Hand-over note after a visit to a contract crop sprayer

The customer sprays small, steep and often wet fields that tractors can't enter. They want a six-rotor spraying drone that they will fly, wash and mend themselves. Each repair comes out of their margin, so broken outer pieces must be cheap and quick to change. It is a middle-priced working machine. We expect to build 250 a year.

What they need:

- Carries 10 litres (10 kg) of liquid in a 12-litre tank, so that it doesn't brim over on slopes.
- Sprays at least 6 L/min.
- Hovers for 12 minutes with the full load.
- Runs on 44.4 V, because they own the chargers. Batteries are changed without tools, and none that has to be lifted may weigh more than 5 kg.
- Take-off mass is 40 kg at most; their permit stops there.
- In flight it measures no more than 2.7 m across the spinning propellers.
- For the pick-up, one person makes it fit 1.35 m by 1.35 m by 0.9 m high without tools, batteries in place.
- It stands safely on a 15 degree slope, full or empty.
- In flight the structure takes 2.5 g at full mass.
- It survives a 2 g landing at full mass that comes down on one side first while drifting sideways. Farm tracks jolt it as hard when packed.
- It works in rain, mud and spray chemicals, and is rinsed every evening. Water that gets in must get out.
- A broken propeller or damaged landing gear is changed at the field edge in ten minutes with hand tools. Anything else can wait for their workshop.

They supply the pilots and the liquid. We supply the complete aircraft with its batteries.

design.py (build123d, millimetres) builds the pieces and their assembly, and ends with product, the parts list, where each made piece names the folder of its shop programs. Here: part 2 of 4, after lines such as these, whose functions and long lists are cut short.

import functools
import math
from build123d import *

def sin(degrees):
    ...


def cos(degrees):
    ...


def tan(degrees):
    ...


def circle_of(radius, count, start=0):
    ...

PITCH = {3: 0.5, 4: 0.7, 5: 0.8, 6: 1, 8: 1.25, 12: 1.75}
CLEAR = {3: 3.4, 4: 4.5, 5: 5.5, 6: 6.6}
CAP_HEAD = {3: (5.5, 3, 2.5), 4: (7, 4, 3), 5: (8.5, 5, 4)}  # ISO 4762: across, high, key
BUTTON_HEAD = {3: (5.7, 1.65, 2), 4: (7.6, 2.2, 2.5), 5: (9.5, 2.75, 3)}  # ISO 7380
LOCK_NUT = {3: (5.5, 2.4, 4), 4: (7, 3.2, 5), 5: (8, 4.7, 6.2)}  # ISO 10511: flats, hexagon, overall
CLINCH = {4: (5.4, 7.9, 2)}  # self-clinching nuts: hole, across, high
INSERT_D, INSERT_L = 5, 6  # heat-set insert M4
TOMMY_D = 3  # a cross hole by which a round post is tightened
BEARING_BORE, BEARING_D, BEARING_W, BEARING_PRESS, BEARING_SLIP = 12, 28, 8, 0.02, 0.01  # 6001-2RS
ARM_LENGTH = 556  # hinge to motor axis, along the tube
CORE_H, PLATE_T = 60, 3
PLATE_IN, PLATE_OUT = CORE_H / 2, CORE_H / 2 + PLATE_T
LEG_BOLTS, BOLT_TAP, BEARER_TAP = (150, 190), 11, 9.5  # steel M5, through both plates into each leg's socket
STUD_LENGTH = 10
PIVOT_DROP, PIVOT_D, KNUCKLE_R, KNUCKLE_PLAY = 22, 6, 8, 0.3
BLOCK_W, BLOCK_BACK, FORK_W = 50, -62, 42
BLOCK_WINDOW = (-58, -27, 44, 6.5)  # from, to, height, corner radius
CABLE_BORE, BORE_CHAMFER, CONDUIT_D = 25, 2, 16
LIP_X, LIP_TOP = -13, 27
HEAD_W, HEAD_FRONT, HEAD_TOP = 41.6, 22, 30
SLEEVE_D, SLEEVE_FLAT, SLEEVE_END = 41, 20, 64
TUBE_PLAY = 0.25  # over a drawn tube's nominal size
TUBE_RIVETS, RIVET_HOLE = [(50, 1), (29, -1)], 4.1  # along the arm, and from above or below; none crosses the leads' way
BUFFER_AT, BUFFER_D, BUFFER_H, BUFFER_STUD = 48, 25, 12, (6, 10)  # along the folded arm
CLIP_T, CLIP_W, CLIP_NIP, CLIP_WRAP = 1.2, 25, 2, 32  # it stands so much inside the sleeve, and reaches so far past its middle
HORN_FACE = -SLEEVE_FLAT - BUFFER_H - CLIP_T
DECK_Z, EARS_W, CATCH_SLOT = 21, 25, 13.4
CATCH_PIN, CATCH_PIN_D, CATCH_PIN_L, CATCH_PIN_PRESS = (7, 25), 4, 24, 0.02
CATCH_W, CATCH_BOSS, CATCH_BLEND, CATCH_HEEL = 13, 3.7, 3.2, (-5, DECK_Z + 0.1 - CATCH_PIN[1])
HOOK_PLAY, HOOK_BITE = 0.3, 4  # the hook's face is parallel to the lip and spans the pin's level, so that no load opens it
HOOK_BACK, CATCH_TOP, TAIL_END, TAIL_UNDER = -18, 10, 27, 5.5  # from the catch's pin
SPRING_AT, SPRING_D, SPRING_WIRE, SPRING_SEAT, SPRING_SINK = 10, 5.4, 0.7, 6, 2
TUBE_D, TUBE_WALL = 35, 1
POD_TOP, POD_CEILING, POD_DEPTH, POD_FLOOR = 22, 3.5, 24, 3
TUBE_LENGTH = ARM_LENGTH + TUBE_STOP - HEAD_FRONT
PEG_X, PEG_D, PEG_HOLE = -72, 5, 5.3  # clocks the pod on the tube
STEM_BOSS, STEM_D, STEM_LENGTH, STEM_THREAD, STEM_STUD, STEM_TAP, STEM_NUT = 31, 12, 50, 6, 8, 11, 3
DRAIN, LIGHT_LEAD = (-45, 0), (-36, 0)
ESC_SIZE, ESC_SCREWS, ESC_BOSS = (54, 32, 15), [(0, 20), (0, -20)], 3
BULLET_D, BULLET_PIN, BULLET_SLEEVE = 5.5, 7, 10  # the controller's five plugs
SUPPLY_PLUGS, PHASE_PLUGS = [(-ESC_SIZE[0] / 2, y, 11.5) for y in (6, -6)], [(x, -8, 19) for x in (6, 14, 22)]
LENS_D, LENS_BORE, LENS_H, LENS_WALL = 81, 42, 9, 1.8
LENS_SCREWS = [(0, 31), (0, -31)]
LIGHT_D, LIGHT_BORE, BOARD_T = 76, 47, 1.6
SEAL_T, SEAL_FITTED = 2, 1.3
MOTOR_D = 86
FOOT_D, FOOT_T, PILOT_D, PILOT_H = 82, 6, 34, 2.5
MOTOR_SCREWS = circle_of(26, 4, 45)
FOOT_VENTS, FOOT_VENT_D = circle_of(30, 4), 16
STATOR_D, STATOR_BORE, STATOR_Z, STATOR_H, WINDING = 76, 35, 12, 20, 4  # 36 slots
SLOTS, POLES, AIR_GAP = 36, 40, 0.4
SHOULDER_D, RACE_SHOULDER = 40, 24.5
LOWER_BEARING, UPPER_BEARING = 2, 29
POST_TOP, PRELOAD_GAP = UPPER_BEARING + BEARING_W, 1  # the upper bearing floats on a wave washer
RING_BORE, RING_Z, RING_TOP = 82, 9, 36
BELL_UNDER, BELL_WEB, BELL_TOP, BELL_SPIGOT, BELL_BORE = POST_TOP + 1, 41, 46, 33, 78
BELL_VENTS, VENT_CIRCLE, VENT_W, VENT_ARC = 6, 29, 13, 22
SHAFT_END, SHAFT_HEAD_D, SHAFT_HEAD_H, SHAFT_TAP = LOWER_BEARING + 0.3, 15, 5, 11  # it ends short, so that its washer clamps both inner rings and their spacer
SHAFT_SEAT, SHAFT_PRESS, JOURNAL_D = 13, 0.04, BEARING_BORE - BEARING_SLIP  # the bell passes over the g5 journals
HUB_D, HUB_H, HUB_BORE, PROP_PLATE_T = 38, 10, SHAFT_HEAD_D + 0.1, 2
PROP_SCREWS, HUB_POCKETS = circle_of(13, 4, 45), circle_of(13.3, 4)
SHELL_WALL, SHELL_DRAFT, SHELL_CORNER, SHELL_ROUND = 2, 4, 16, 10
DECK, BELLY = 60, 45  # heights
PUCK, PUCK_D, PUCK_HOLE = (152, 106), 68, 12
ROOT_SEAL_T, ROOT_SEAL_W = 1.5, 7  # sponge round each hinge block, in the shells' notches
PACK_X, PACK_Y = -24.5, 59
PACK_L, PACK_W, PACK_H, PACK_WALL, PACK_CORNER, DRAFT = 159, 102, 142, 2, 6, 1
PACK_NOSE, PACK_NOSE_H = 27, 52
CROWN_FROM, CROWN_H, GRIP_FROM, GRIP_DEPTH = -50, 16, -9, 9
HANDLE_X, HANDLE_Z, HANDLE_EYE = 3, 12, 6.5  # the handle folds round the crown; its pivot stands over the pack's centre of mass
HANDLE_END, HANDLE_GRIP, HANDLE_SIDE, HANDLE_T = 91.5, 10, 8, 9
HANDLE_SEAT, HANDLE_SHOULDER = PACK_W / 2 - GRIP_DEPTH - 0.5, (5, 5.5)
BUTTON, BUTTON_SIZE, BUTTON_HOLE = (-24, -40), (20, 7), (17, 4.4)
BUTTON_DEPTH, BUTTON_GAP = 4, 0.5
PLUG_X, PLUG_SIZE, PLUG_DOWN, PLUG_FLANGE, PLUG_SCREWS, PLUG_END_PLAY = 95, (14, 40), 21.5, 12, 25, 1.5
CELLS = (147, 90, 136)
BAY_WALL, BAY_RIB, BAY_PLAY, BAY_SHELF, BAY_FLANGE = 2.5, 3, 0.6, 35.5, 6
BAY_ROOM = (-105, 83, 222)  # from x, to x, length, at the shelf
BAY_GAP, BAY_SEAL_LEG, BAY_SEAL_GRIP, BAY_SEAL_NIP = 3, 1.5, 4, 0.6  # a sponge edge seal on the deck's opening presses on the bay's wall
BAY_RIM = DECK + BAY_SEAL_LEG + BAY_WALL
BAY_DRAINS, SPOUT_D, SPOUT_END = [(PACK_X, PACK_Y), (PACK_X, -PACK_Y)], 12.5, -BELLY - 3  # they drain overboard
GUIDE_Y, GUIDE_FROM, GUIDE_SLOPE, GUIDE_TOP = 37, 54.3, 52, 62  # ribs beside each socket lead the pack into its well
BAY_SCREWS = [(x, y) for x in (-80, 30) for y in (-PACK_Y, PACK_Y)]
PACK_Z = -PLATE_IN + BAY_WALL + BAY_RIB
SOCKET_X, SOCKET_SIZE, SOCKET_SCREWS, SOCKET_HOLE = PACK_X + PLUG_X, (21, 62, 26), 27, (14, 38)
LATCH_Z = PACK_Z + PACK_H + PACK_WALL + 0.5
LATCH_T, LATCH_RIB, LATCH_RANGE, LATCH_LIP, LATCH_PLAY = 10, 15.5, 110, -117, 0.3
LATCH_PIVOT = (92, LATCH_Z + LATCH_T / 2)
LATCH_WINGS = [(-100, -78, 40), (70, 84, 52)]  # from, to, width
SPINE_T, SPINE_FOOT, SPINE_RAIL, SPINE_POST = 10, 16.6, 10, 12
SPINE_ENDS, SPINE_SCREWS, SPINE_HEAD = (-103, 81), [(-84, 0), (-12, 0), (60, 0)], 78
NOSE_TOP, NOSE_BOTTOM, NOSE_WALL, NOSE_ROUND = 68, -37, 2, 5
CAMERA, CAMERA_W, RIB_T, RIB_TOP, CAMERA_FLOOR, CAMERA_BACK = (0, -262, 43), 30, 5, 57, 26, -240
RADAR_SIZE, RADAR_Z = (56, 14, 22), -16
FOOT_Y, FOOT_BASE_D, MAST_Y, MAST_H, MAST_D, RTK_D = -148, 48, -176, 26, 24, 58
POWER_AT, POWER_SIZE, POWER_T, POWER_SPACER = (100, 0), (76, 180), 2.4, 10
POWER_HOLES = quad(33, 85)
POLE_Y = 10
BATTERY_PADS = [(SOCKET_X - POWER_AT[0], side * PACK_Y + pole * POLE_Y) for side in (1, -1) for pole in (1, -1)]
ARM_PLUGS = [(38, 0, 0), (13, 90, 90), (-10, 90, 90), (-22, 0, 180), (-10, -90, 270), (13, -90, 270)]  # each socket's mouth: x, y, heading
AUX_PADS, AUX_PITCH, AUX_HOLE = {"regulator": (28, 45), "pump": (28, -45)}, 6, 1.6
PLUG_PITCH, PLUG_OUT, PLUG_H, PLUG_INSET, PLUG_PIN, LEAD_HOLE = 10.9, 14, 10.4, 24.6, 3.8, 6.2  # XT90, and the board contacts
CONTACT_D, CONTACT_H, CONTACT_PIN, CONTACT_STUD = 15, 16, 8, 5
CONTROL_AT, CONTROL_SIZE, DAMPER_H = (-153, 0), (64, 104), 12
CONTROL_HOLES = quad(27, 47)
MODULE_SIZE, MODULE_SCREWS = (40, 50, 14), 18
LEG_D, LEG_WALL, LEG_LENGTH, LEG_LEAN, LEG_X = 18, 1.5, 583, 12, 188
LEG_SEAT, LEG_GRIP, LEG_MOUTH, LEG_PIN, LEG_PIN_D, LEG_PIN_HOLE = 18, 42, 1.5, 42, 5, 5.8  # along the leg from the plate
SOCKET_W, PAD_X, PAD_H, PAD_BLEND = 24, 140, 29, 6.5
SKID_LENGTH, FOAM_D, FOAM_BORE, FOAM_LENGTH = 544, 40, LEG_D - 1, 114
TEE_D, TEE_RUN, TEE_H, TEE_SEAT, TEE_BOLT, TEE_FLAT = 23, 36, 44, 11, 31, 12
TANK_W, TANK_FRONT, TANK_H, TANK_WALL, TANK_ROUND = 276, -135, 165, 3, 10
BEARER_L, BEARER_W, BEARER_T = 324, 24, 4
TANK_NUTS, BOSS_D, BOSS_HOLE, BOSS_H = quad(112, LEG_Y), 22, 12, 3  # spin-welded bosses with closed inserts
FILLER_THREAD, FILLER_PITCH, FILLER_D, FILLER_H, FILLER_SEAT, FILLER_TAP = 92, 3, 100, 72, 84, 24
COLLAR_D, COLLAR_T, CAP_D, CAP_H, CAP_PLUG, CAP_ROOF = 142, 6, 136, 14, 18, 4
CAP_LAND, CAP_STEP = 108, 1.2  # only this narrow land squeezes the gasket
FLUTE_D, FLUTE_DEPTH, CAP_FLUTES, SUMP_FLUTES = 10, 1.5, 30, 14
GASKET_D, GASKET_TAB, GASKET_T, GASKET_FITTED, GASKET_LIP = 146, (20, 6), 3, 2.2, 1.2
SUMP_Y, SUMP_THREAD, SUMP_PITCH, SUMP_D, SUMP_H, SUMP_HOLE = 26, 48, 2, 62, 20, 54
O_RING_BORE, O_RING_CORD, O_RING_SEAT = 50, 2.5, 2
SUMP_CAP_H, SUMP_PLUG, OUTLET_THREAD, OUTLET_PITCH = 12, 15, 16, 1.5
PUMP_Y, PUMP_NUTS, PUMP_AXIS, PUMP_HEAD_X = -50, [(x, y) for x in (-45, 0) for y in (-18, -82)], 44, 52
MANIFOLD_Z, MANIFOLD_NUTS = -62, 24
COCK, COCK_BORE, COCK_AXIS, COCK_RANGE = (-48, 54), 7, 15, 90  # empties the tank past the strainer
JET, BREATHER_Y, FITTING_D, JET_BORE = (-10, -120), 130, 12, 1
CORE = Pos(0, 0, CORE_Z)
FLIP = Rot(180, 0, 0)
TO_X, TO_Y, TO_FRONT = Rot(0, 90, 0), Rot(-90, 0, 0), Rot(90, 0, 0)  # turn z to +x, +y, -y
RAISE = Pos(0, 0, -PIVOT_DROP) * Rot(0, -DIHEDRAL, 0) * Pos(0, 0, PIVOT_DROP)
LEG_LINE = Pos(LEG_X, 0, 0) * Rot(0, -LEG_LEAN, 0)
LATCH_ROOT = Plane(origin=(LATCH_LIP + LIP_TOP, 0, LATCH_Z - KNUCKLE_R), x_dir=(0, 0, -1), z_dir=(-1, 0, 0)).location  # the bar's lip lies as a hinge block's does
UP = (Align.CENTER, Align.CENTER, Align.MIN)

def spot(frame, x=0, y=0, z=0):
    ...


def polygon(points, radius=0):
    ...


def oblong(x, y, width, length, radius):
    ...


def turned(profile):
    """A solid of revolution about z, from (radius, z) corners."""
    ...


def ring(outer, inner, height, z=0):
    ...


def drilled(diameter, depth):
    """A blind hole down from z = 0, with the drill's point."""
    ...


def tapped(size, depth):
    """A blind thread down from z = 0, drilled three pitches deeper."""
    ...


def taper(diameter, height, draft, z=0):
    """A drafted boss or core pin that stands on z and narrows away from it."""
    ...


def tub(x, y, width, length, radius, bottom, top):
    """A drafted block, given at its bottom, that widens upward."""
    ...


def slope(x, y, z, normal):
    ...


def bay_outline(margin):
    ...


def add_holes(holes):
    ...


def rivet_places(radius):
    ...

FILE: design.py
def make_arm_tube():
    with BuildPart() as tube:
        with BuildSketch(Plane.YZ):
            Circle(TUBE_D / 2)
            Circle(TUBE_D / 2 - TUBE_WALL, mode=Mode.SUBTRACT)
        extrude(amount=TUBE_LENGTH)
        with Locations(*[Pos(-HEAD_FRONT, 0, 0) * place for place in rivet_places(TUBE_D / 2)]):
            Hole(RIVET_HOLE / 2, 5)
        with Locations((ARM_LENGTH + PEG_X - HEAD_FRONT, 0, TUBE_D / 2)):
            Hole(PEG_HOLE / 2, 5)
    return tube.part


# ================================================================ Ring light and nozzle stem
def lens_skin():
    lean = LENS_H * tan(3)
    with BuildPart() as skin:
        add(turned([(LENS_BORE / 2, 0), (LENS_D / 2, 0), (LENS_D / 2 - lean, LENS_H), (LENS_BORE / 2 + lean, LENS_H)]))
        fillet(skin.faces().sort_by(Axis.Z)[-1].edges(), 2.6)
    return skin.part


def make_light_lens():
    depth, lean = LENS_H - LENS_WALL, (LENS_H - LENS_WALL) * tan(3)
    inner, outer = LENS_BORE / 2 + LENS_WALL, LENS_D / 2 - LENS_WALL
    with BuildPart() as channel:
        add(turned([(inner, 0), (outer, 0), (outer - lean, depth), (inner + lean, depth)]))
        fillet(channel.faces().sort_by(Axis.Z)[-1].edges(), 0.8)
    with BuildPart() as lens:
        add(lens_skin())
        add(channel.part, mode=Mode.SUBTRACT)
        with Locations(*LENS_SCREWS):
            add(taper(6.6, BOARD_T - depth, 2, depth))
            add(taper(CLEAR[3] + 0.3, LENS_H, 1), mode=Mode.SUBTRACT)
    return lens.part


def make_light_gasket():
    with BuildPart() as gasket:
        with BuildSketch():
            Circle(LENS_D / 2)
            add(add_holes([([(0, 0)], LENS_BORE), (LENS_SCREWS, CLEAR[3]), ([LIGHT_LEAD], 3)]), mode=Mode.SUBTRACT)
        extrude(amount=SEAL_T)
    return gasket.part


def make_light_board():
    with BuildPart() as board:
        with BuildSketch():
            Circle(LIGHT_D / 2)
            add(add_holes([([(0, 0)], LIGHT_BORE), (LENS_SCREWS, 3.2)]), mode=Mode.SUBTRACT)
        extrude(amount=BOARD_T)
    return board.part


def relief(size, pitch):
    """Root radius and width of the groove behind a thread."""
    return size / 2 - 0.7 * pitch, max(1.6, 1.6 * pitch)


def stud_profile(size, length):
    """A threaded stud below z = 0, from its tip to its relief."""
    root, width = relief(size, PITCH[size])
    return [(0, -length), (size / 2 - 0.6, -length), (size / 2, 0.6 - length), (size / 2, -width), (root, -width), (root, 0)]


def make_nozzle_stem():
    """Fitted with thread lock."""
    with BuildPart() as stem:
        add(turned([*stud_profile(STEM_THREAD, STEM_STUD), (STEM_D / 2, 0), (STEM_D / 2, STEM_LENGTH), (0, STEM_LENGTH)]))
        with Locations((0, 0, STEM_LENGTH)):
            add(tapped(STEM_THREAD, STEM_TAP), mode=Mode.SUBTRACT)
        with Locations(Pos(0, 0, STEM_LENGTH / 2) * TO_Y):
            Hole(TOMMY_D / 2, STEM_D)
    return stem.part


# ================================================================ Motor
def make_motor_base():
    seat, slide, pilot = (BEARING_D - BEARING_PRESS) / 2, (BEARING_D + BEARING_SLIP) / 2, PILOT_D / 2 - 0.03
    with BuildPart() as base:
        add(turned([(seat + 0.4, -PILOT_H), (pilot - 0.5, -PILOT_H), (pilot, 0.5 - PILOT_H), (pilot, 0), (FOOT_D / 2, 0), (FOOT_D / 2, FOOT_T - 1), (FOOT_D / 2 - 1, FOOT_T),
                    (SHOULDER_D / 2, FOOT_T), (SHOULDER_D / 2, STATOR_Z), (STATOR_BORE / 2 - 0.03, STATOR_Z), (STATOR_BORE / 2 - 0.03, POST_TOP - 0.5), (STATOR_BORE / 2 - 0.53, POST_TOP),
                    (slide + 0.4, POST_TOP), (slide, POST_TOP - 0.4), (slide, UPPER_BEARING - PRELOAD_GAP), (RACE_SHOULDER / 2, UPPER_BEARING - PRELOAD_GAP),
                    (RACE_SHOULDER / 2, LOWER_BEARING + BEARING_W), (seat, LOWER_BEARING + BEARING_W), (seat, 0.4 - PILOT_H)]))
        with Locations(*MOTOR_SCREWS):
            Hole(4 / 2, FOOT_T)
        with Locations(*FOOT_VENTS):
            Hole(FOOT_VENT_D / 2, FOOT_T)
    return base.part


def bell_vents():
    with BuildSketch() as vents:
        with PolarLocations(0, BELL_VENTS):
            SlotArc(Edge.make_circle(VENT_CIRCLE, start_angle=0, end_angle=VENT_ARC), VENT_W, rotation=-VENT_ARC / 2)
    return vents.sketch


def make_motor_bell():
    spigot, bore = RING_BORE / 2 - 0.03, SHAFT_SEAT / 2
    with BuildPart() as bell:
        add(turned([(bore, BELL_UNDER), (BELL_BORE / 2, BELL_UNDER), (BELL_BORE / 2, BELL_SPIGOT), (spigot - 0.5, BELL_SPIGOT), (spigot, BELL_SPIGOT + 0.5), (spigot, RING_TOP), (MOTOR_D / 2, RING_TOP),
                    (MOTOR_D / 2, BELL_WEB - 2), (MOTOR_D / 2 - 2, BELL_WEB), (HUB_D / 2 + 2, BELL_WEB), (HUB_D / 2, BELL_TOP), (bore + 0.4, BELL_TOP), (bore, BELL_TOP - 0.4)]))
        extrude(bell_vents(), amount=BELL_TOP, mode=Mode.SUBTRACT)
        with Locations(*PROP_SCREWS):
            Hole(4 / 2, BELL_TOP)
    return bell.part


def make_motor_shaft():
    journal, seat, top = JOURNAL_D / 2, (SHAFT_SEAT + SHAFT_PRESS) / 2, BELL_TOP + SHAFT_HEAD_H
    with BuildPart() as shaft:
        add(turned([(0, SHAFT_END), (journal - 0.5, SHAFT_END), (journal, SHAFT_END + 0.5), (journal, BELL_UNDER), (seat, BELL_UNDER), (seat, BELL_TOP),
                    (SHAFT_HEAD_D / 2, BELL_TOP), (SHAFT_HEAD_D / 2, top - 0.8), (SHAFT_HEAD_D / 2 - 0.8, top), (0, top)]))
        with Locations(Pos(0, 0, SHAFT_END) * FLIP):
            add(tapped(5, SHAFT_TAP), mode=Mode.SUBTRACT)
    return shaft.part


def make_propeller_plate():
    with BuildPart() as plate:
        with BuildSketch():
            Circle(HUB_D / 2 - 0.5)
            add(add_holes([([(0, 0)], 8), (PROP_SCREWS, CLEAR[4])]), mode=Mode.SUBTRACT)
        extrude(amount=PROP_PLATE_T)
    return plate.part


# ================================================================ Batteries and bay
PACK_FOOT = (PACK_L - 2 * PACK_H * tan(DRAFT), PACK_W - 2 * PACK_H * tan(DRAFT))
NOSE_LEVEL = PACK_H - PACK_NOSE_H


def case_form(inset):
    """The cells' well and the wider top that overhangs the socket."""
    grow = 2 * NOSE_LEVEL * tan(DRAFT) + 0.6
    with BuildPart() as form:
        add(tub(0, 0, PACK_FOOT[0] - 2 * inset, PACK_FOOT[1] - 2 * inset, PACK_CORNER - inset, inset, NOSE_LEVEL + inset))
        fillet(form.faces().sort_by(Axis.Z)[0].edges(), 3 - inset)
        add(tub(PACK_NOSE / 2, 0, PACK_FOOT[0] + PACK_NOSE + grow - 2 * inset, PACK_FOOT[1] + grow - 2 * inset, PACK_CORNER + 1.6 - inset, NOSE_LEVEL + inset, PACK_H))
    return form.part


def make_battery_case():
    with BuildPart() as case:
        add(case_form(0))
        add(case_form(PACK_WALL), mode=Mode.SUBTRACT)
        extrude(Pos(0, 0, NOSE_LEVEL) * oblong(PLUG_X, 0, PLUG_SIZE[0] + 0.3, PLUG_SIZE[1] + 0.3, 2), amount=PACK_WALL, mode=Mode.SUBTRACT)
        with Locations(*[(PLUG_X, side * PLUG_SCREWS, NOSE_LEVEL) for side in (1, -1)]):
            Hole(CLEAR[3] / 2, PACK_WALL)
    return case.part


def lid_plan(inset):
    return oblong(PACK_NOSE / 2, 0, PACK_L + PACK_NOSE + 0.6 - 2 * inset, PACK_W + 0.6 - 2 * inset, PACK_CORNER + 2.5 - inset)


def crown(inset):
    """The raised top, narrowed where the handle lies round it."""
    wide, narrow, end = PACK_W / 2 - 1, PACK_W / 2 - GRIP_DEPTH, PACK_L / 2
    half = [(CROWN_FROM, wide), (GRIP_FROM - 4, wide), (GRIP_FROM + 4, narrow), (end, narrow)]
    with BuildPart() as form:
        with BuildSketch(Plane.XY.offset(PACK_WALL - inset)):
            add(polygon(half + [(x, -y) for x, y in reversed(half)], 6))
            if inset:
                offset(amount=-inset)
        extrude(amount=CROWN_H, taper=3)
        fillet(form.faces().sort_by(Axis.Z)[-1].edges(), 3 - inset)
    return form.part


def lid_skin():
    with BuildPart() as skin:
        extrude(lid_plan(0), amount=PACK_WALL, taper=2)
        add(crown(0))
    return skin.part


HANDLE_PIVOTS = [Pos(HANDLE_X, side * HANDLE_SEAT, HANDLE_Z) * toward for side, toward in ((1, TO_Y), (-1, TO_FRONT))]


def insert_holes(reach=45):
    """The pins of two slides form them."""
    return [pivot * taper(INSERT_D, reach, 0, -INSERT_L - 1) for pivot in HANDLE_PIVOTS]


def lid_core():
    with BuildPart() as core:
        add(crown(PACK_WALL))
        # A boss for each insert hangs from the roof
        radius, inner = INSERT_D / 2 + 2.3, HANDLE_SEAT - INSERT_L - 1 - PACK_WALL
        with BuildPart(mode=Mode.PRIVATE) as boss:
            with BuildSketch(Plane.XZ.offset(inner - 0.5)):
                with Locations((HANDLE_X, HANDLE_Z)):
                    Circle(radius)
                    Trapezoid(2 * radius + 0.4, CROWN_H - HANDLE_Z + 1, 88, rotation=180, align=(Align.CENTER, Align.MAX))
            extrude(amount=10)
            split(bisect_by=slope(0, -inner, HANDLE_Z, (0, -cos(2), sin(2))))
        add([boss.part, boss.part.mirror(Plane.XZ)], mode=Mode.SUBTRACT)
        extrude(Pos(0, 0, CROWN_H) * oblong(*BUTTON, *BUTTON_HOLE, 2), amount=PACK_WALL, taper=2)
    return core.part


def make_battery_lid():
    with BuildPart() as lid:
        add(lid_skin())
        add([lid_core(), *insert_holes()], mode=Mode.SUBTRACT)
        # Two tongues locate the lid in the case's ends
        for x in (-PACK_L / 2 + PACK_WALL + 0.7, PACK_L / 2 + PACK_NOSE - PACK_WALL - 0.7):
            extrude(oblong(x, 0, 1.5, PACK_W - 2 * PACK_CORNER - 2, 0.6), amount=-2, taper=2)
    return lid.part


def make_battery_handle():
    """Folded, it stands on two feet, so that a fingertip gets under it."""
    inside = HANDLE_SEAT + 0.7
    with BuildPart() as handle:
        with BuildSketch(Plane.XY.offset(HANDLE_Z)):
            add(oblong(0, 0, 2 * HANDLE_END, 2 * (inside + HANDLE_SIDE), 18))
            add(oblong(0, 0, 2 * (HANDLE_END - HANDLE_GRIP), 2 * inside, 7), mode=Mode.SUBTRACT)
        extrude(amount=HANDLE_T / 2, both=True)
        fillet(handle.edges().filter_by(Axis.Z, reverse=True), 3)
        split(bisect_by=Plane.YZ.offset(HANDLE_X))
        with Locations(*[(HANDLE_END - 2 * HANDLE_GRIP, side * (inside + HANDLE_SIDE / 2), PACK_WALL) for side in (1, -1)]):
            Cylinder(2.5, HANDLE_Z - PACK_WALL, align=UP)
        for pivot in HANDLE_PIVOTS:
            add(pivot * taper(2 * HANDLE_EYE, HANDLE_SIDE, 0, inside - HANDLE_SEAT))
            with Locations(pivot * Pos(0, 0, inside - HANDLE_SEAT + HANDLE_SIDE)):
                CounterBoreHole(HANDLE_SHOULDER[0] / 2 + 0.2, 4.1, inside - HANDLE_SEAT + HANDLE_SIDE - HANDLE_SHOULDER[1] + 0.4, HANDLE_SIDE)
    return handle.part


def bay_form(wall):
    """The bay's rooms, or with a wall its outside."""
    start, end, length = BAY_ROOM
    size = [side + 2 * (BAY_PLAY - BAY_RIB * tan(DRAFT) + wall) for side in PACK_FOOT]
    with BuildPart() as form:
        add(tub((start + end) / 2, 0, end - start + 2 * wall, length + 2 * wall, PACK_CORNER + wall, BAY_SHELF - wall, BAY_RIM - wall))
        with Locations((PACK_X, PACK_Y), (PACK_X, -PACK_Y)):
            add(tub(0, 0, *size, PACK_CORNER + wall - 1, -PLATE_IN + BAY_WALL - wall, BAY_SHELF - wall))
        if wall:
            extrude(Pos(0, 0, BAY_RIM) * bay_outline(BAY_WALL + BAY_FLANGE), amount=-BAY_WALL, taper=2)
            with Locations(*BAY_DRAINS):
                add(taper(SPOUT_D, SPOUT_END + PLATE_IN, DRAFT, -PLATE_IN))
    return form.part


def make_battery_bay():
    floor = -PLATE_IN + BAY_WALL
    with BuildPart() as bay:
        add(bay_form(BAY_WALL))
        add(bay_form(0), mode=Mode.SUBTRACT)
        with BuildSketch(Plane.XY.offset(floor)):
            with Locations(*[(PACK_X, side * PACK_Y + y) for side in (1, -1) for y in (-36, -12, 12, 36)]):
                SlotOverall(140, 2)
        extrude(amount=BAY_RIB, taper=3)
        with Locations(*[(x, y, floor) for x, y in BAY_SCREWS]):
            Hole(CLEAR[4] / 2, BAY_WALL)
        with Locations(*BAY_DRAINS):
            add(taper(SPOUT_D - 4, SPOUT_END - floor, DRAFT, floor), mode=Mode.SUBTRACT)
        with BuildPart(mode=Mode.PRIVATE) as guide:
            extrude(Pos(0, 0, BAY_SHELF) * oblong(GUIDE_FROM + 15, 0, 30, 2, 0.9), amount=GUIDE_TOP - BAY_SHELF, taper=0.6)
            split(bisect_by=slope(GUIDE_FROM, 0, GUIDE_SLOPE, (1, 0, -1)))
        with Locations(*[(0, side * PACK_Y + y) for side in (1, -1) for y in (GUIDE_Y, -GUIDE_Y)]):
            add(guide.part)
        with BuildSketch(Plane.XY.offset(BAY_SHELF)):
            with Locations(*SPINE_SCREWS):
                Circle(CLEAR[4] / 2)
            with Locations((SOCKET_X, PACK_Y), (SOCKET_X, -PACK_Y)):
                RectangleRounded(*SOCKET_HOLE, 3)
                with Locations((0, SOCKET_SCREWS), (0, -SOCKET_SCREWS)):
                    Circle(2)
        extrude(amount=-BAY_WALL, mode=Mode.SUBTRACT)
    return bay.part


def make_latch_spine():
    """Stands between the packs; its flared foot leads them into their wells."""
    (start, end), (pivot_x, pivot_z), eye = SPINE_ENDS, LATCH_PIVOT, LATCH_T / 2
    on_arm = lambda x, z: spot(LATCH_ROOT * RAISE, x, 0, z)[::2]
    opened = lambda reach: spot(Pos(pivot_x, 0, pivot_z) * Rot(0, LATCH_RANGE, 0), -reach, 0, eye)[::2]
    stop, head_x = opened(14), BAY_ROOM[0]
    with BuildPart() as spine:
        with BuildSketch(Plane.XZ) as side:
            add(polygon([(start, BAY_SHELF), (end, BAY_SHELF), (end, SPINE_HEAD + 10), (stop[0] + 10, LATCH_Z - 4), (stop[0] + 10, stop[1] - 4), stop, opened(0), (pivot_x - eye, pivot_z), (pivot_x - eye, LATCH_Z),
                         (head_x, LATCH_Z), (head_x, SPINE_HEAD), (start, SPINE_HEAD - 2)]))
            with Locations(LATCH_PIVOT):
                Circle(eye)
                Circle(CATCH_PIN_D / 2 + 0.15, mode=Mode.SUBTRACT)
            add(oblong((start + end) / 2, (BAY_SHELF + LATCH_Z) / 2, end - start - 2 * SPINE_POST, LATCH_Z - BAY_SHELF - 2 * SPINE_RAIL, 2), mode=Mode.SUBTRACT)
        extrude(amount=SPINE_T / 2, both=True)
        with BuildSketch(Plane.YZ.offset(start)):
            add(polygon([(hand * width / 2, BAY_SHELF + z) for hand, width, z in ((1, SPINE_FOOT, 0), (1, SPINE_FOOT, 1), (1, SPINE_T, SPINE_RAIL), (-1, SPINE_T, SPINE_RAIL), (-1, SPINE_FOOT, 1), (-1, SPINE_FOOT, 0))]))
        extrude(amount=end - start)
        # The catch's deck and ears
        with BuildSketch(Plane.XZ):
            add(polygon([(head_x, LATCH_Z), (head_x, SPINE_HEAD), on_arm(TAIL_END + 10, SLEEVE_FLAT), on_arm(HEAD_FRONT, SLEEVE_FLAT), on_arm(HEAD_FRONT, DECK_Z + 2), on_arm(CATCH_PIN[0] + 6, HEAD_TOP + 1),
                         (on_arm(0, HEAD_TOP + 1)[0], LATCH_Z)]))
            with Locations(on_arm(*CATCH_PIN)):
                Circle(CATCH_PIN_D / 2 + 0.15, mode=Mode.SUBTRACT)
        extrude(amount=EARS_W / 2, both=True)
        with Locations(LATCH_ROOT * RAISE * Pos(0, 0, DECK_Z)):
            Box(60, CATCH_W + 2 * LATCH_PLAY, HEAD_TOP, align=UP, mode=Mode.SUBTRACT)
            with Locations((CATCH_PIN[0] + SPRING_AT, 0)):
                Hole(SPRING_SEAT / 2, SPRING_SINK)
        with Locations(*[(x, y, BAY_SHELF) for x, y in SPINE_SCREWS]):
            Hole(CLEAR[4] / 2, SPINE_RAIL)
    return spine.part


def make_battery_latch():
    (pivot_x, pivot_z), eye, neck = LATCH_PIVOT, LATCH_T / 2, LATCH_LIP + HOOK_BITE + 1.5
    with BuildPart() as latch:
        with BuildSketch(Plane.XY.offset(LATCH_Z)):
            add([oblong((start + end) / 2, 0, end - start, width, 4) for start, end, width in LATCH_WINGS])
            for start, end in ((neck, LATCH_WINGS[0][0]), (LATCH_WINGS[1][1], pivot_x)):
                with Locations(((start + end) / 2, 0)):
                    Rectangle(end - start, EARS_W)
        extrude(amount=LATCH_T)
        with BuildSketch(Plane.XZ):
            add(polygon([(LATCH_LIP, LATCH_Z), (neck, LATCH_Z), (neck, LATCH_Z - KNUCKLE_R - LIP_X), (LATCH_LIP, LATCH_Z - KNUCKLE_R - LIP_X)]))
            with Locations(LATCH_PIVOT):
                Circle(eye)
        extrude(amount=EARS_W / 2, both=True)
        start, end = LATCH_WINGS[0][0], LATCH_WINGS[1][0]
        with BuildSketch(Plane.XZ):
            add(polygon([(start, LATCH_Z), (end, LATCH_Z), (end, LATCH_Z + LATCH_T), (end - 10, LATCH_Z + LATCH_RIB), (start + 6, LATCH_Z + LATCH_RIB), (start, LATCH_Z + LATCH_T)]))
        extrude(amount=SPINE_T / 2, both=True)
        with Locations((pivot_x, 0, pivot_z)):
            Box(LATCH_T + 2, SPINE_T + 2 * LATCH_PLAY, LATCH_T, mode=Mode.SUBTRACT)
        with Locations(Pos(pivot_x, 0, pivot_z) * TO_Y):
            Hole(CATCH_PIN_D / 2 + 0.15, EARS_W)
    return latch.part


# ================================================================ Landing gear
def leg_socket_profile():
    on_leg = lambda across, down: spot(LEG_LINE, across, 0, -down)[::2]
    half, bottom = SOCKET_W / 2, LEG_SEAT + LEG_GRIP
    crotch = (LEG_X - half / cos(LEG_LEAN) + PAD_H * tan(LEG_LEAN), -PAD_H)
    with BuildSketch() as profile:
        add(polygon([(PAD_X, 0), (PAD_X, -PAD_H), crotch, on_leg(-half, bottom), on_leg(half, bottom), (LEG_X + half / cos(LEG_LEAN), 0)]))
        fillet(profile.vertices().sort_by_distance(crotch)[0], PAD_BLEND)
    return profile.sketch


def make_leg_socket():
    with BuildPart() as socket:
        with BuildSketch(Plane.XZ):
            add(leg_socket_profile())
        extrude(amount=SOCKET_W / 2, both=True)
        with Locations(LEG_LINE * Pos(0, 0, -LEG_SEAT - LEG_GRIP) * FLIP):
            add(drilled(LEG_D + TUBE_PLAY, LEG_GRIP), mode=Mode.SUBTRACT)
            add(taper(LEG_D + TUBE_PLAY + 2 * LEG_MOUTH, -2 * LEG_MOUTH, 45), mode=Mode.SUBTRACT)
        with Locations(LEG_LINE * Pos(0, 0, -LEG_PIN) * TO_Y):
            Hole((LEG_PIN_D + 0.1) / 2, SOCKET_W)
        with Locations((LEG_BOLTS[0], 0, 0)):
            add(tapped(5, BOLT_TAP), mode=Mode.SUBTRACT)
        with Locations((LEG_BOLTS[1], 0, 0)):
            Hole(5 / 2, LEG_SEAT)
        with Locations(Pos(LEG_BOLTS[0], 0, -PAD_H) * FLIP):
            add(tapped(5, BEARER_TAP), mode=Mode.SUBTRACT)
    return socket.part


def make_leg():
    with BuildPart() as leg:
        add(ring(LEG_D, LEG_D - 2 * LEG_WALL, LEG_LENGTH))
        with Locations(Pos(0, 0, LEG_LENGTH + LEG_SEAT - LEG_PIN) * TO_Y):
            Hole(LEG_PIN_HOLE / 2, LEG_D)
        with Locations(Pos(0, 0, TEE_BOLT - TEE_SEAT) * TO_X):
            Hole(CLEAR[3] / 2, LEG_D)
    return leg.part


def make_skid():
    return ring(LEG_D, LEG_D - 2 * LEG_WALL, SKID_LENGTH, -SKID_LENGTH / 2)


def make_skid_sleeve():
    return ring(FOAM_D, FOAM_BORE, FOAM_LENGTH)


def tee_skin():
    outer = TEE_D / 2
    with BuildPart() as skin:
        add(TO_Y * turned([(0, -TEE_RUN / 2), (outer - 1, -TEE_RUN / 2), (outer, 2 - TEE_RUN / 2), (outer, TEE_RUN / 2 - 2), (outer - 1, TEE_RUN / 2), (0, TEE_RUN / 2)]))
        add(turned([(0, 0), (outer - 0.3, 0), (outer - 0.3, TEE_H - 2), (outer - 1.3, TEE_H), (0, TEE_H)]))
        with Locations(Pos(0, 0, TEE_BOLT) * TO_X, Pos(0, 0, TEE_BOLT) * TO_X * FLIP):
            add(taper(9, TEE_FLAT, 3))
    return skin.part


def tee_cores():
    """The two halves of the skid's bore, and the leg's."""
    bore = (LEG_D + TUBE_PLAY) / 2
    run = turned([(0, 0), (bore, 0), (bore + TEE_RUN / 2 * tan(0.5), TEE_RUN / 2), (0, TEE_RUN / 2)])
    branch = turned([(0, 0), (bore - 1.7, 0), (bore - 1.5, TEE_SEAT), (bore, TEE_SEAT), (bore + (TEE_H - TEE_SEAT) * tan(0.5), TEE_H), (0, TEE_H)])
    return [TO_Y * run, TO_FRONT * run, branch]


def make_skid_tee():
    with BuildPart() as tee:
        add(tee_skin())
        for core in tee_cores():
            add(core, mode=Mode.SUBTRACT)
        with Locations(Pos(0, 0, TEE_BOLT) * TO_X):
            Hole(CLEAR[3] / 2, TEE_FLAT + 1)
    return tee.part


# ================================================================ Tank fittings
def make_tank_bearer():
    with BuildPart() as bearer:
        with BuildSketch():
            RectangleRounded(BEARER_L, BEARER_W, 4)
            with Locations(*[(side * x, 0) for x in (LEG_BOLTS[0], TANK_NUTS[0][0]) for side in (1, -1)]):
                Circle(CLEAR[5] / 2 + 0.25, mode=Mode.SUBTRACT)
        extrude(amount=BEARER_T)
    return bearer.part


def make_filler_neck():
    bore, core, under, lip = FILLER_THREAD / 2, (FILLER_THREAD - FILLER_PITCH) / 2, FILLER_H - COLLAR_T, FILLER_H + GASKET_LIP
    return turned([(FILLER_SEAT / 2, -TANK_WALL), (bore - 0.2, -TANK_WALL), (bore - 0.2, 0), (FILLER_D / 2, 0), (FILLER_D / 2, under), (COLLAR_D / 2, under), (COLLAR_D / 2, FILLER_H),
                   (FILLER_D / 2, FILLER_H), (FILLER_D / 2, lip), (bore, lip), (bore, FILLER_H - FILLER_TAP), (core, FILLER_H - FILLER_TAP), (core, 8), (FILLER_SEAT / 2, 8)])


def plug_profile(thread, pitch, length):
    """A cap's hollow threaded plug below z = 0, from inside its mouth to its relief."""
    root, width = relief(thread, pitch)
    return [(root - 3, -length), (thread / 2 - pitch / 2, -length), (thread / 2, pitch / 2 - length), (thread / 2, -width), (root, -width), (root, 0)]


def flutes(diameter, count):
    """The centres of the grip's hollows round a cap."""
    return circle_of((diameter + FLUTE_D) / 2 - FLUTE_DEPTH, count, 180 / count)


def make_filler_cap():
    plug = plug_profile(FILLER_THREAD, FILLER_PITCH, CAP_PLUG)
    with BuildPart() as cap:
        add(turned([(0, CAP_H - CAP_ROOF), (plug[0][0], CAP_H - CAP_ROOF), *plug, (CAP_LAND / 2, 0), (CAP_LAND / 2, CAP_STEP), (CAP_D / 2, CAP_STEP),
                    (CAP_D / 2, CAP_H - 2), (CAP_D / 2 - 2, CAP_H), (0, CAP_H)]))
        with Locations(*flutes(CAP_D, CAP_FLUTES)):
            Hole(FLUTE_D / 2, CAP_H)
    return cap.part


def make_cap_gasket():
    width, length = GASKET_TAB
    with BuildPart() as gasket:
        with BuildSketch():
            Circle(GASKET_D / 2)
            add(oblong(0, GASKET_D / 2, width, 2 * length, 5))
            Circle(FILLER_D / 2 - 0.5, mode=Mode.SUBTRACT)
        extrude(amount=GASKET_T)
    return gasket.part


def make_sump_neck():
    bore, spigot, seat, floor = SUMP_THREAD / 2, SUMP_HOLE / 2 - 0.2, O_RING_BORE / 2 + O_RING_CORD, SUMP_H - O_RING_SEAT
    return turned([(bore, -TANK_WALL), (spigot, -TANK_WALL), (spigot, 0), (SUMP_D / 2, 0), (SUMP_D / 2, SUMP_H), (seat, SUMP_H), (seat, floor), (bore, floor)])


def make_sump_cap():
    plug = plug_profile(SUMP_THREAD, SUMP_PITCH, SUMP_PLUG)
    with BuildPart() as cap:
        add(turned([(OUTLET_THREAD / 2, 0), (plug[0][0], 0), *plug, (SUMP_D / 2, 0), (SUMP_D / 2, SUMP_CAP_H - 1), (SUMP_D / 2 - 1, SUMP_CAP_H), (OUTLET_THREAD / 2, SUMP_CAP_H)]))
        with Locations(*flutes(SUMP_D, SUMP_FLUTES)):
            Hole(FLUTE_D / 2, SUMP_CAP_H)
    return cap.part


# ================================================================ Boards
def bare_board(size, screws, thickness, *leads):
    with BuildPart() as board:
        with BuildSketch():
            RectangleRounded(*size, 3)
            add(add_holes([(screws, 3.2), *leads]), mode=Mode.SUBTRACT)
        extrude(amount=thickness)
    return board.part


def make_power_board():
    pins = [spot(Pos(x, y) * Rot(0, 0, heading), -PLUG_INSET, pole * PLUG_PITCH / 2)[:2] for x, y, heading in ARM_PLUGS for pole in (1, -1)]
    fused = [(x, y + pole * AUX_PITCH / 2) for x, y in AUX_PADS.values() for pole in (1, -1)]
    return bare_board(POWER_SIZE, POWER_HOLES, POWER_T, (BATTERY_PADS, LEAD_HOLE), (pins, PLUG_PIN), (fused, AUX_HOLE))

def make_flight_controller():
    return bare_board(CONTROL_SIZE, CONTROL_HOLES, BOARD_T)


# ================================================================ Bought parts
def hexagon(flats, height, z=0):
    with BuildPart() as prism:
        with BuildSketch(Plane.XY.offset(z)):
            RegularPolygon(flats / 2, 6, major_radius=False)
        extrude(amount=height)
    return prism.part


def rod(diameter, height, z=0):
    return taper(diameter, height, 0, z)


def block(size, radius, z=0):
    with BuildPart() as part:
        extrude(Pos(0, 0, z) * oblong(0, 0, size[0], size[1], radius), amount=size[2])
    return part.part


def joined(*solids, less=()):
    with BuildPart() as part:
        for solid in solids:
            add(solid)
        for solid in less:
            add(solid, mode=Mode.SUBTRACT)
    return part.part


def screw(size, length, head, key):
    height = head[-1][1]
    return joined(turned([(0, -length), (size / 2 - 0.4, -length), (size / 2, 0.4 - length), (size / 2, 0), *head, (0, height)]), less=[hexagon(key, height, 0.45 * height)])


def cap_screw(size, length):
    across, height, key = CAP_HEAD[size]
    return screw(size, length, [(across / 2, 0), (across / 2, 0.9 * height), (0.45 * across, height)], key)


def button_screw(size, length):
    across, height, key = BUTTON_HEAD[size]
    return screw(size, length, [(across / 2, 0), (across / 2, 0.2 * height), (0.41 * across, 0.62 * height), (0.25 * across, height)], key)


def lock_nut(size):
    flats, height, overall = LOCK_NUT[size]
    return joined(hexagon(flats, height), taper(0.95 * flats, overall - height, 12, height), less=[rod(size, overall)])


def thin_nut(size, flats, height):
    return joined(hexagon(flats, height), less=[rod(size, height)])


def standoff(length):
    """M4, female at the top and a stud below, which is fitted with thread lock."""
    return joined(hexagon(7, length), rod(4, -STUD_LENGTH), less=[rod(4, -min(10, length - 2), length)])


def make_tapping_screw():
    return joined(turned([(0, -13), (0.3, -13), (1.45, -10.7), (1.45, 0), (2.75, 0), (2.75, 1.4), (1.8, 2.4), (0, 2.4)]), less=[block((3, 0.7, 2), 0.2, 1.2), block((0.7, 3, 2), 0.2, 1.2)])


def clinch_nut(size):
    hole, across, height = CLINCH[size]
    return joined(rod(across, height), rod(hole, -0.9), less=[rod(size, height + 1, -1)])


def make_hinge_pin():
    """A shoulder screw; the shoulder spans the block."""
    return joined(rod(10, 4.5), rod(PIVOT_D - 0.03, -BLOCK_W), rod(5, -9.5, -BLOCK_W), less=[hexagon(3, 3, 2)])


def make_latch_pin():
    """A shoulder screw; the shoulder spans the ears."""
    return joined(rod(7, 3), rod(CATCH_PIN_D - 0.03, -EARS_W - 0.2), rod(3, -7, -EARS_W - 0.2), less=[hexagon(2, 2, 1)])


def make_handle_screw():
    across, length = HANDLE_SHOULDER
    return joined(rod(7.5, 3, length), rod(across, length), rod(4, -5), less=[hexagon(2.5, 2, length + 1)])


def make_catch_pin():
    radius = CATCH_PIN_D / 2
    return turned([(0, 0), (radius - 0.4, 0), (radius, 0.4), (radius, CATCH_PIN_L - 0.4), (radius - 0.4, CATCH_PIN_L), (0, CATCH_PIN_L)])


def make_tube_rivet():
    """Without the bulge that setting raises behind the tube's wall"""
    return turned([(0, -9), (1.5, -9), (RIVET_HOLE / 2, -8.4), (RIVET_HOLE / 2, 0), (4, 0), (3.5, 0.8), (1.1, 1.3), (1.1, 0), (0, 0)])


def make_fold_buffer():
    size, length = BUFFER_STUD
    return joined(taper(BUFFER_D, BUFFER_H, 5), rod(size, -length))


def make_arm_clip():
    """Drawn slack, on the horn's seat; the folded arm's sleeve spreads it."""
    def half(inset):
        centre, radius = Vector(0, -HORN_FACE), SLEEVE_D / 2 + CLIP_T - inset
        on_jaw = lambda angle: centre + Vector(radius * cos(angle) - CLIP_NIP, radius * sin(angle))
        return (BUFFER_D / 2 + 4 - inset, inset), on_jaw(-15), on_jaw(10), on_jaw(CLIP_WRAP), on_jaw(CLIP_WRAP) + Vector(5, 8)

    outer, inner = half(0), half(CLIP_T)
    with BuildPart() as clip:
        with BuildSketch(Plane.YZ):
            with BuildLine():
                Polyline(outer[1], outer[0], (0, 0), (0, CLIP_T), inner[0], inner[1])
                ThreePointArc(*inner[1:4])
                Polyline(inner[3], inner[4], outer[4], outer[3])
                ThreePointArc(*outer[1:4])
            make_face()
            mirror(about=Plane.YZ)
        extrude(amount=CLIP_W / 2, both=True)
        Hole(CLEAR[BUFFER_STUD[0]] / 2, CLIP_T)
    return clip.part


def make_conduit_bung():
    """Pushed from the block's window into its bore; it grips the conduit and keeps the tube's water out of the body."""
    length, seat = -KNUCKLE_R - BORE_CHAMFER - 1 - BLOCK_WINDOW[1], CABLE_BORE / 2 + 0.8
    return turned([(CONDUIT_D / 2, -2), (seat + 2, -2), (seat + 2, 0), (seat, 0), (seat, length - 2), (seat - 1.5, length), (CONDUIT_D / 2, length)])


def make_root_seal():
    with BuildPart() as seal:
        with BuildSketch(Plane.YZ.offset(BLOCK_WINDOW[1])):
            with Locations((0, ROOT_SEAL_T / 2)):
                Rectangle(BLOCK_W + 2 * ROOT_SEAL_T, CORE_H + ROOT_SEAL_T)
            Rectangle(BLOCK_W, CORE_H, mode=Mode.SUBTRACT)
        extrude(amount=ROOT_SEAL_W)
    return seal.part


def make_bay_seal():
    edge, under = BAY_WALL + BAY_GAP, DECK - SHELL_WALL
    with BuildPart() as seal:
        extrude(Pos(0, 0, under - BAY_SEAL_LEG) * (bay_outline(edge + BAY_SEAL_GRIP) - bay_outline(BAY_WALL - BAY_SEAL_NIP)), amount=SHELL_WALL + 2 * BAY_SEAL_LEG)
        extrude(Pos(0, 0, under) * (bay_outline(edge + 2 * BAY_SEAL_GRIP) - bay_outline(edge)), amount=SHELL_WALL, mode=Mode.SUBTRACT)
    return seal.part


def make_release_pin():
    """Ball-lock pin: the balls stand out just behind the socket."""
    with BuildPart() as pin:
        add(turned([(0, -SOCKET_W - 6), (1.8, -SOCKET_W - 6), (2.48, -SOCKET_W - 5), (2.48, 0), (5, 0), (4, 8), (7, 13), (7, 16), (3, 16), (3, 20), (0, 20)]))
        with Locations((1.78, 0, -SOCKET_W - 0.85), (-1.78, 0, -SOCKET_W - 0.85)):
            Sphere(1.1)
    return pin.part


def make_stator():
    with BuildPart() as stator:
        with BuildSketch(Plane.XY.offset(STATOR_Z)):
            Circle(STATOR_D / 2)
            Circle(STATOR_BORE / 2, mode=Mode.SUBTRACT)
            with PolarLocations(STATOR_D / 2, SLOTS):
                Rectangle(3, 1.6, mode=Mode.SUBTRACT)
        extrude(amount=STATOR_H)
        with BuildSketch(Plane.XY.offset(STATOR_Z - WINDING)):
            with PolarLocations(30, SLOTS, 180 / SLOTS):
                Rectangle(12, 3.8)
        extrude(amount=STATOR_H + 2 * WINDING)
    return stator.part


def make_magnet_ring():
    depth = (RING_BORE - STATOR_D) / 2 - AIR_GAP
    with BuildPart() as rotor:
        add(ring(MOTOR_D, RING_BORE, RING_TOP - RING_Z, RING_Z))
        with BuildSketch(Plane.XY.offset(STATOR_Z)):
            with PolarLocations(RING_BORE / 2 - depth, POLES):
                Rectangle(depth + 0.5, 5, align=(Align.MIN, Align.CENTER))
        extrude(amount=STATOR_H)
    return rotor.part


ESC_SEAT = Pos(0, 0, POD_FLOOR - POD_DEPTH)
BULLETS = [Pos(*at) * TO_X * FLIP for at in SUPPLY_PLUGS] + [Pos(*at) * TO_Y for at in PHASE_PLUGS]


def make_speed_controller():
    ears = block((7, 2 * ESC_SCREWS[0][1] + 8, 3), 3, ESC_BOSS)
    x, y, z = PHASE_PLUGS[1]
    sockets = Pos(x, y - 4, 0) * block((24, 8, z + 4.5), 1)
    return joined(block(ESC_SIZE, 3), ears, sockets, less=[Pos(*at) * rod(CLEAR[3], 10) for at in ESC_SCREWS] + [place * rod(BULLET_D, -BULLET_PIN) for place in BULLETS])


def make_bullet_plug():
    return joined(rod(BULLET_D + 1.5, BULLET_SLEEVE), rod(BULLET_D, 0.5 - BULLET_PIN))


HOSE_D, HOSE_TIES, HOSE_UNDER = 8, (190, 370), 22  # hoses and nozzles
NOZZLE_BODY, NOZZLE_SPACING = (54, 18, 18), 32
FAN_SKEW = 10  # the fans lie across the flight, turned so much that neighbours don't meet


def make_hose_tie():
    """Round the tube and the hose under it"""
    def loop(extra):
        tube, hose = TUBE_D / 2 + extra, HOSE_D / 2 + 0.2 + extra
        lean = math.degrees(math.asin((tube - hose) / HOSE_UNDER))
        sides = [(hand * r * cos(lean), centre - r * sin(lean)) for hand, r, centre in ((1, tube, 0), (1, hose, -HOSE_UNDER), (-1, hose, -HOSE_UNDER), (-1, tube, 0))]
        with BuildSketch() as outline:
            with BuildLine():
                Line(sides[0], sides[1])
                ThreePointArc(sides[1], (0, -HOSE_UNDER - hose), sides[2])
                Line(sides[2], sides[3])
                ThreePointArc(sides[3], (0, tube), sides[0])
            make_face()
        return outline.sketch

    with BuildPart() as tie:
        extrude(Plane.YZ * (loop(1) - loop(-0.02)), amount=1.8, both=True)
    return tie.part


def make_nozzle_body():
    """Its M6 stud points up, its hose barb to the airframe."""
    length, _, height = NOZZLE_BODY
    barb, valve = Pos(-length / 2, 0, -height / 2) * TO_X, Pos(length / 2, 0, -height / 2) * TO_X
    spouts = [Pos(side * NOZZLE_SPACING / 2, 0, -height) * rod(12, -8) for side in (1, -1)]
    return joined(block(NOZZLE_BODY, 4, -height), rod(6, STEM_STUD + STEM_NUT), barb * rod(9, -12), valve * rod(17, 10), *spouts)


def make_nozzle():
    return joined(turned([(6, 0), (9, 0), (9, -11), (5, -13), (4, -18), (0, -18), (0, -8), (6, -8)]), block((26, 3, -8), 1, -1), less=[rod(12, -8), block((1, 10, 2), 0.3, -18)])


def make_cell_stack():
    """Its board's on-off switch stands on a riser just under the lid's button, so that no lead ties the lid to the cells."""
    riser = PACK_H + CROWN_H - BUTTON_DEPTH - BUTTON_GAP - CELLS[2]
    return joined(block(CELLS, 4), Pos(15, 0, 0) * block((90, 60, 9), 2, CELLS[2]), Pos(*BUTTON, 0) * block((12, 8, riser), 1, CELLS[2]))


def make_battery_button():
    return joined(block((*BUTTON_SIZE, 1), 3), block((BUTTON_HOLE[0] - 0.3, BUTTON_HOLE[1] - 0.3, -BUTTON_DEPTH), 1.9))


def make_battery_plug():
    with BuildPart() as plug:
        add(block((*PLUG_SIZE, PLUG_DOWN + PACK_WALL), 2, -PLUG_DOWN))
        chamfer(plug.faces().sort_by(Axis.Z)[0].edges(), 1.2)
        add(block((PLUG_SIZE[0] + 3, 2 * PLUG_SCREWS + 8, PLUG_FLANGE), 2, PACK_WALL))
        with Locations(*[(0, side * PLUG_SCREWS, PACK_WALL) for side in (1, -1)]):
            Hole(3 / 2, 8)
    return plug.part


def make_battery_socket():
    floor, top = PACK_Z + NOSE_LEVEL - PLUG_DOWN - PLUG_END_PLAY - BAY_SHELF, SOCKET_SIZE[2]
    with BuildPart() as socket:
        add([block(SOCKET_SIZE, 4), block((SOCKET_HOLE[0] - 1, SOCKET_HOLE[1] - 1, -8), 3)])
        add(block((PLUG_SIZE[0] + 0.4, PLUG_SIZE[1] + 0.4, top), 2, floor), mode=Mode.SUBTRACT)
        chamfer(socket.faces().sort_by(Axis.Z)[-1].inner_wires()[0].edges(), 2)
        with Locations((-SOCKET_SIZE[0] / 2, 0, floor)):
            Box(10, 6, 3, align=UP, mode=Mode.SUBTRACT)  # drain
        for side in (1, -1):
            add([Pos(0, side * SOCKET_SCREWS, 0) * rod(3, 8), Pos(0, side * POLE_Y, -8) * rod(CONTACT_STUD, 8)], mode=Mode.SUBTRACT)
    return socket.part


def make_contact_pin():
    """Screwed into the battery socket by its hexagon, and sleeved down to its contact; it plugs into the board as the bay is lowered."""
    radius = CONTACT_PIN / 2
    return joined(hexagon(10, -4), turned([(0, -43), (radius - 1.5, -43), (radius, -40.5), (radius, -28), (4.9, -28), (4.9, 0), (0, 0)]), rod(CONTACT_STUD, 7))


def make_board_contact():
    funnel = taper(CONTACT_PIN + 4, -2, 45, CONTACT_H)
    return joined(rod(CONTACT_D, CONTACT_H), rod(LEAD_HOLE - 0.2, -POWER_T - 1), less=[rod(CONTACT_PIN, CONTACT_H, 1), funnel])


def make_arm_plug():
    """A mated XT90 pair that lies on the board, its wires leaving along +x."""
    length = PLUG_INSET + 2.5
    return joined(Pos(-length / 2, 0, 0) * block((length, 20.8, PLUG_H), 1), Pos(PLUG_OUT / 2, 0, 0) * block((PLUG_OUT + 2, 19.8, PLUG_H - 1), 0.5, 0.5))


def make_module():
    return joined(block(MODULE_SIZE, 3), less=[Pos(0, side * MODULE_SCREWS, 0) * rod(3, 6) for side in (1, -1)])


def double_tapped(body, height):
    return joined(body, less=[rod(3, height / 2 - 0.4), rod(3, 0.4 - height / 2, height)])


def make_stub_antenna():
    return turned([(0, -10), (4, -10), (4, 0), (9, 0), (9, 5), (6, 9), (4.5, 46), (3, 49), (0, 49)])


def make_compass_puck():
    rim = PUCK_D / 2
    return turned([(0, -11), (6, -11), (6, 0), (rim, 0), (rim, 9), (rim - 2, 13), (rim - 7, 16), (rim - 8, 15), (rim - 14, 18), (0, 19)])


def make_rtk_antenna():
    rim = RTK_D / 2
    return turned([(0, -8), (6, -8), (6, 0), (rim - 5, 0), (rim, 4), (rim, 9), (rim - 9, 15), (15, 16), (13, 21), (0, 22)])


def make_camera():
    taps = [Pos(side * CAMERA_W / 2, 0, 0) * TO_X * rod(3, -side * 6) for side in (1, -1)]
    return joined(block((CAMERA_W, 22, 26), 3, -13), TO_FRONT * rod(20, 23), less=[TO_FRONT * rod(15, -1, 23), *taps])


def make_radar():
    width, depth, height = RADAR_SIZE
    return joined(TO_Y * block((width, height, depth), 2), TO_Y * block((width + 10, height + 6, 2), 2, NOSE_WALL))


def grommet(hole, wall, bore):
    """Pushed in along z until its barb springs out behind the wall."""
    seat, rim, barb = hole / 2 + 0.1, hole / 2 + 2.5, hole / 2 + 0.6
    return turned([(bore / 2, -1.5), (rim, -1.5), (rim, 0), (seat, 0), (seat, wall), (barb, wall), (seat - 0.4, wall + 1.5), (bore / 2, wall + 1.5)])


def make_tank_boss():
    """Its flange is spun onto the wall until both melt; the insert's thread ends blind."""
    return joined(rod(BOSS_D, BOSS_H), rod(BOSS_HOLE - 0.2, -11), less=[rod(5, -11, BOSS_H)])


def cock_sector(start, angle):
    """Between the cock's body and its lever, for the stop."""
    return Pos(-9, 0, COCK_AXIS) * TO_X * FLIP * Rot(0, 0, start) * (Solid.make_cylinder(9, 2, angle=angle) - rod(13, 2))


def make_cock_body():
    barrel = [block((18, 18, 24), 2, BOSS_H), rod(11, 15, BOSS_H + 24), cock_sector(0, 20)]
    return joined(rod(BOSS_D + 2, BOSS_H), rod(BOSS_HOLE + 1.8, -TANK_WALL), *barrel, less=[rod(COCK_BORE, 50, -TANK_WALL), Pos(-9, 0, COCK_AXIS) * TO_X * rod(12, 16)])


def make_cock_plug():
    """Drawn shut."""
    axis = Pos(-9, 0, COCK_AXIS) * TO_X
    lever = Pos(-14, 10, COCK_AXIS) * block((5, 38, 8), 2, -4)
    return joined(axis * rod(11.9, 18, -2.1), axis * rod(18, -2, -2.1), cock_sector(20 + COCK_RANGE, 340 - COCK_RANGE).moved(Pos(-0.1, 0, 0)), lever, less=[Pos(0, 0, COCK_AXIS) * TO_Y * rod(COCK_BORE, 20, -10)])


def make_filler_screen():
    rim, top = FILLER_SEAT / 2 - 1, 9
    return turned([(0, -40), (rim - 8, -40), (rim, top - 1), (FILLER_THREAD / 2 - 2.5, top - 1), (FILLER_THREAD / 2 - 2.5, top), (rim - 1, top), (rim - 9, -39), (0, -39)])


STRAINER_NUT, ELBOW_DROP, ELBOW_REACH = 7, 12, 18
ELBOW_STEM = SUMP_CAP_H + STRAINER_NUT


def make_strainer():
    cage = turned([(OUTLET_THREAD / 2, 0), (17, 0), (15, -48), (0, -48), (0, -47), (14, -47), (15.5, -STRAINER_NUT), (OUTLET_THREAD / 2, -STRAINER_NUT)])
    return joined(cage, less=[Rot(0, 0, turn) * block((40, 3, -34), 1, -STRAINER_NUT - 2) for turn in range(0, 180, 30)])


def make_outlet_elbow():
    turn = Pos(0, 0, ELBOW_DROP) * TO_X
    return joined(rod(OUTLET_THREAD, -ELBOW_STEM), hexagon(21, 4), rod(19, ELBOW_DROP + 5, 4), turn * rod(15, ELBOW_REACH), less=[rod(10, ELBOW_DROP + ELBOW_STEM, -ELBOW_STEM), turn * rod(9, ELBOW_REACH)])


def make_agitator_jet():
    """Pushed into the tank's wall; z points out of the tank, the hose comes from above."""
    return joined(hexagon(17, 4), rod(13, 15.5, 4), rod(FITTING_D, -8), rod(8, -30), Pos(0, 0, 12.5) * TO_Y * rod(12, 13), less=[rod(JET_BORE, 44, -30)])


def make_breather_valve():
    return joined(rod(17, 7), rod(FITTING_D, -8))


def make_level_switch():
    """Pushed up through the tank's floor; z points out of the tank. Its float rides on the stem just above the floor."""
    return joined(hexagon(17, 4), rod(8, 6, 4), rod(FITTING_D, -8), rod(4, -27), rod(FITTING_D - 1, -14, -9), rod(7, -1, -26))


PUMP_PORT = 34


def make_pump_housing():
    """Motor and foot along x, the valve head at +x with the inlet to the rear and the outlet to the front."""
    foot = Pos(-22.5, 0, 0) * block((61, 80, -4), 6, PUMP_AXIS)
    head = Pos(PUMP_HEAD_X - 24, 0, 0) * TO_X * block((56, 56, 48), 8)
    ports = Pos(PUMP_HEAD_X + 12, 0, 0) * TO_Y * rod(18, 2 * PUMP_PORT, -PUMP_PORT)
    outlet = Pos(PUMP_HEAD_X + 12, -PUMP_PORT, 0) * TO_Y * rod(12, 12)
    holes = [Pos(x, y - PUMP_Y, PUMP_AXIS) * rod(CLEAR[5] + 0.5, -4) for x, y in PUMP_NUTS]
    return joined(TO_X * rod(52, 100, -70), foot, Pos(-22.5, 0, 0) * block((50, 30, -24), 3, PUMP_AXIS), head, ports, less=[TO_X * rod(30.4, 60.4, -55.2), TO_X * rod(8.1, 112, -70), outlet, *holes])


def make_pump_rotor():
    return joined(TO_X * rod(30, 60, -55), TO_X * rod(8, 103, -61.5))


METER_L = 44


def make_flow_meter():
    return joined(rod(16, METER_L), rod(12, -12), Pos(0, 0, METER_L / 2) * TO_X * rod(30, 24, -12))


MANIFOLD_END, MANIFOLD_ROWS, MANIFOLD_BELOW = 37, (11, -11), -26


def make_manifold():
    """One inlet and one return below, four outlets at the ends."""
    body = Pos(0, -11, 0) * block((36, 22, 36), 3, -18)
    ends = [Pos(0, -13, z) * TO_X * rod(11, 2 * MANIFOLD_END, -MANIFOLD_END) for z in MANIFOLD_ROWS]
    below = [Pos(x, -11, 0) * rod(13, MANIFOLD_BELOW) for x in (JET[0], -JET[0])]
    return joined(body, TO_FRONT * block((2 * MANIFOLD_NUTS + 12, 12, 4), 3), *ends, *below, less=[Pos(side * MANIFOLD_NUTS, 0, 0) * TO_FRONT * rod(CLEAR[5] + 0.5, 4) for side in (1, -1)])


# ================================================================ Cables and hoses
def run(body, frame, corners, radius):
    """The points and directions of a cable that follows these corners, rounded to the radius."""
    points = [Vector(spot(frame, *corner)) for corner in corners]
    ways = [(b - a).normalized() for a, b in zip(points, points[1:])]
    through = [(points[0], ways[0])]
    for corner, before, after in zip(points[1:], ways, ways[1:]):
        reach = radius * tan(before.get_angle(after) / 2)
        through += [(corner - before * reach, before), (corner + after * reach, after)]
    through.append((points[-1], ways[-1]))
    kept = through[:1] + [b for a, b in zip(through[:-1], through[1:-1]) if (b[0] - a[0]).dot(a[1]) > 1.5 and (points[-1] - b[0]).length > 1.5] + through[-1:]
    return [[body, list(point), list(direction)] for point, direction in kept]


def cable(diameter, finish, *runs):
    return {"d": diameter, "finish": finish, "through": [point for part in runs for point in part]}


def lead(corners, diameter=2.5, finish="grey rubber", frame=CORE):
    return cable(diameter, finish, run("frame", frame, corners, 3.6 * diameter))


POLES_RED_BLACK = ((1, "red rubber"), (-1, "black rubber"))
XT90_POLES = ((-1, "red rubber"), (1, "black rubber"))  # seen from behind, the board's XT90 has its plus on the right
PACK_LEAD, POWER_LEAD, PHASE_LEAD, PACK_BEND = 8, 5.5, 4.5, 24.5  # 6, 10 and 12 AWG
CHANNEL = 120  # between the bay and the bridge's spacer
CONDUIT = (-45, -14, 25, 110)  # in the block it starts and leaves the bung; in the arm it is straight again and ends


def slack(y):
    """Waves inside the tube, which give a lead the 35 mm that the fold takes."""
    return [(150 + 31 * k, y, 9 * (-1) ** k) for k in range(11)]
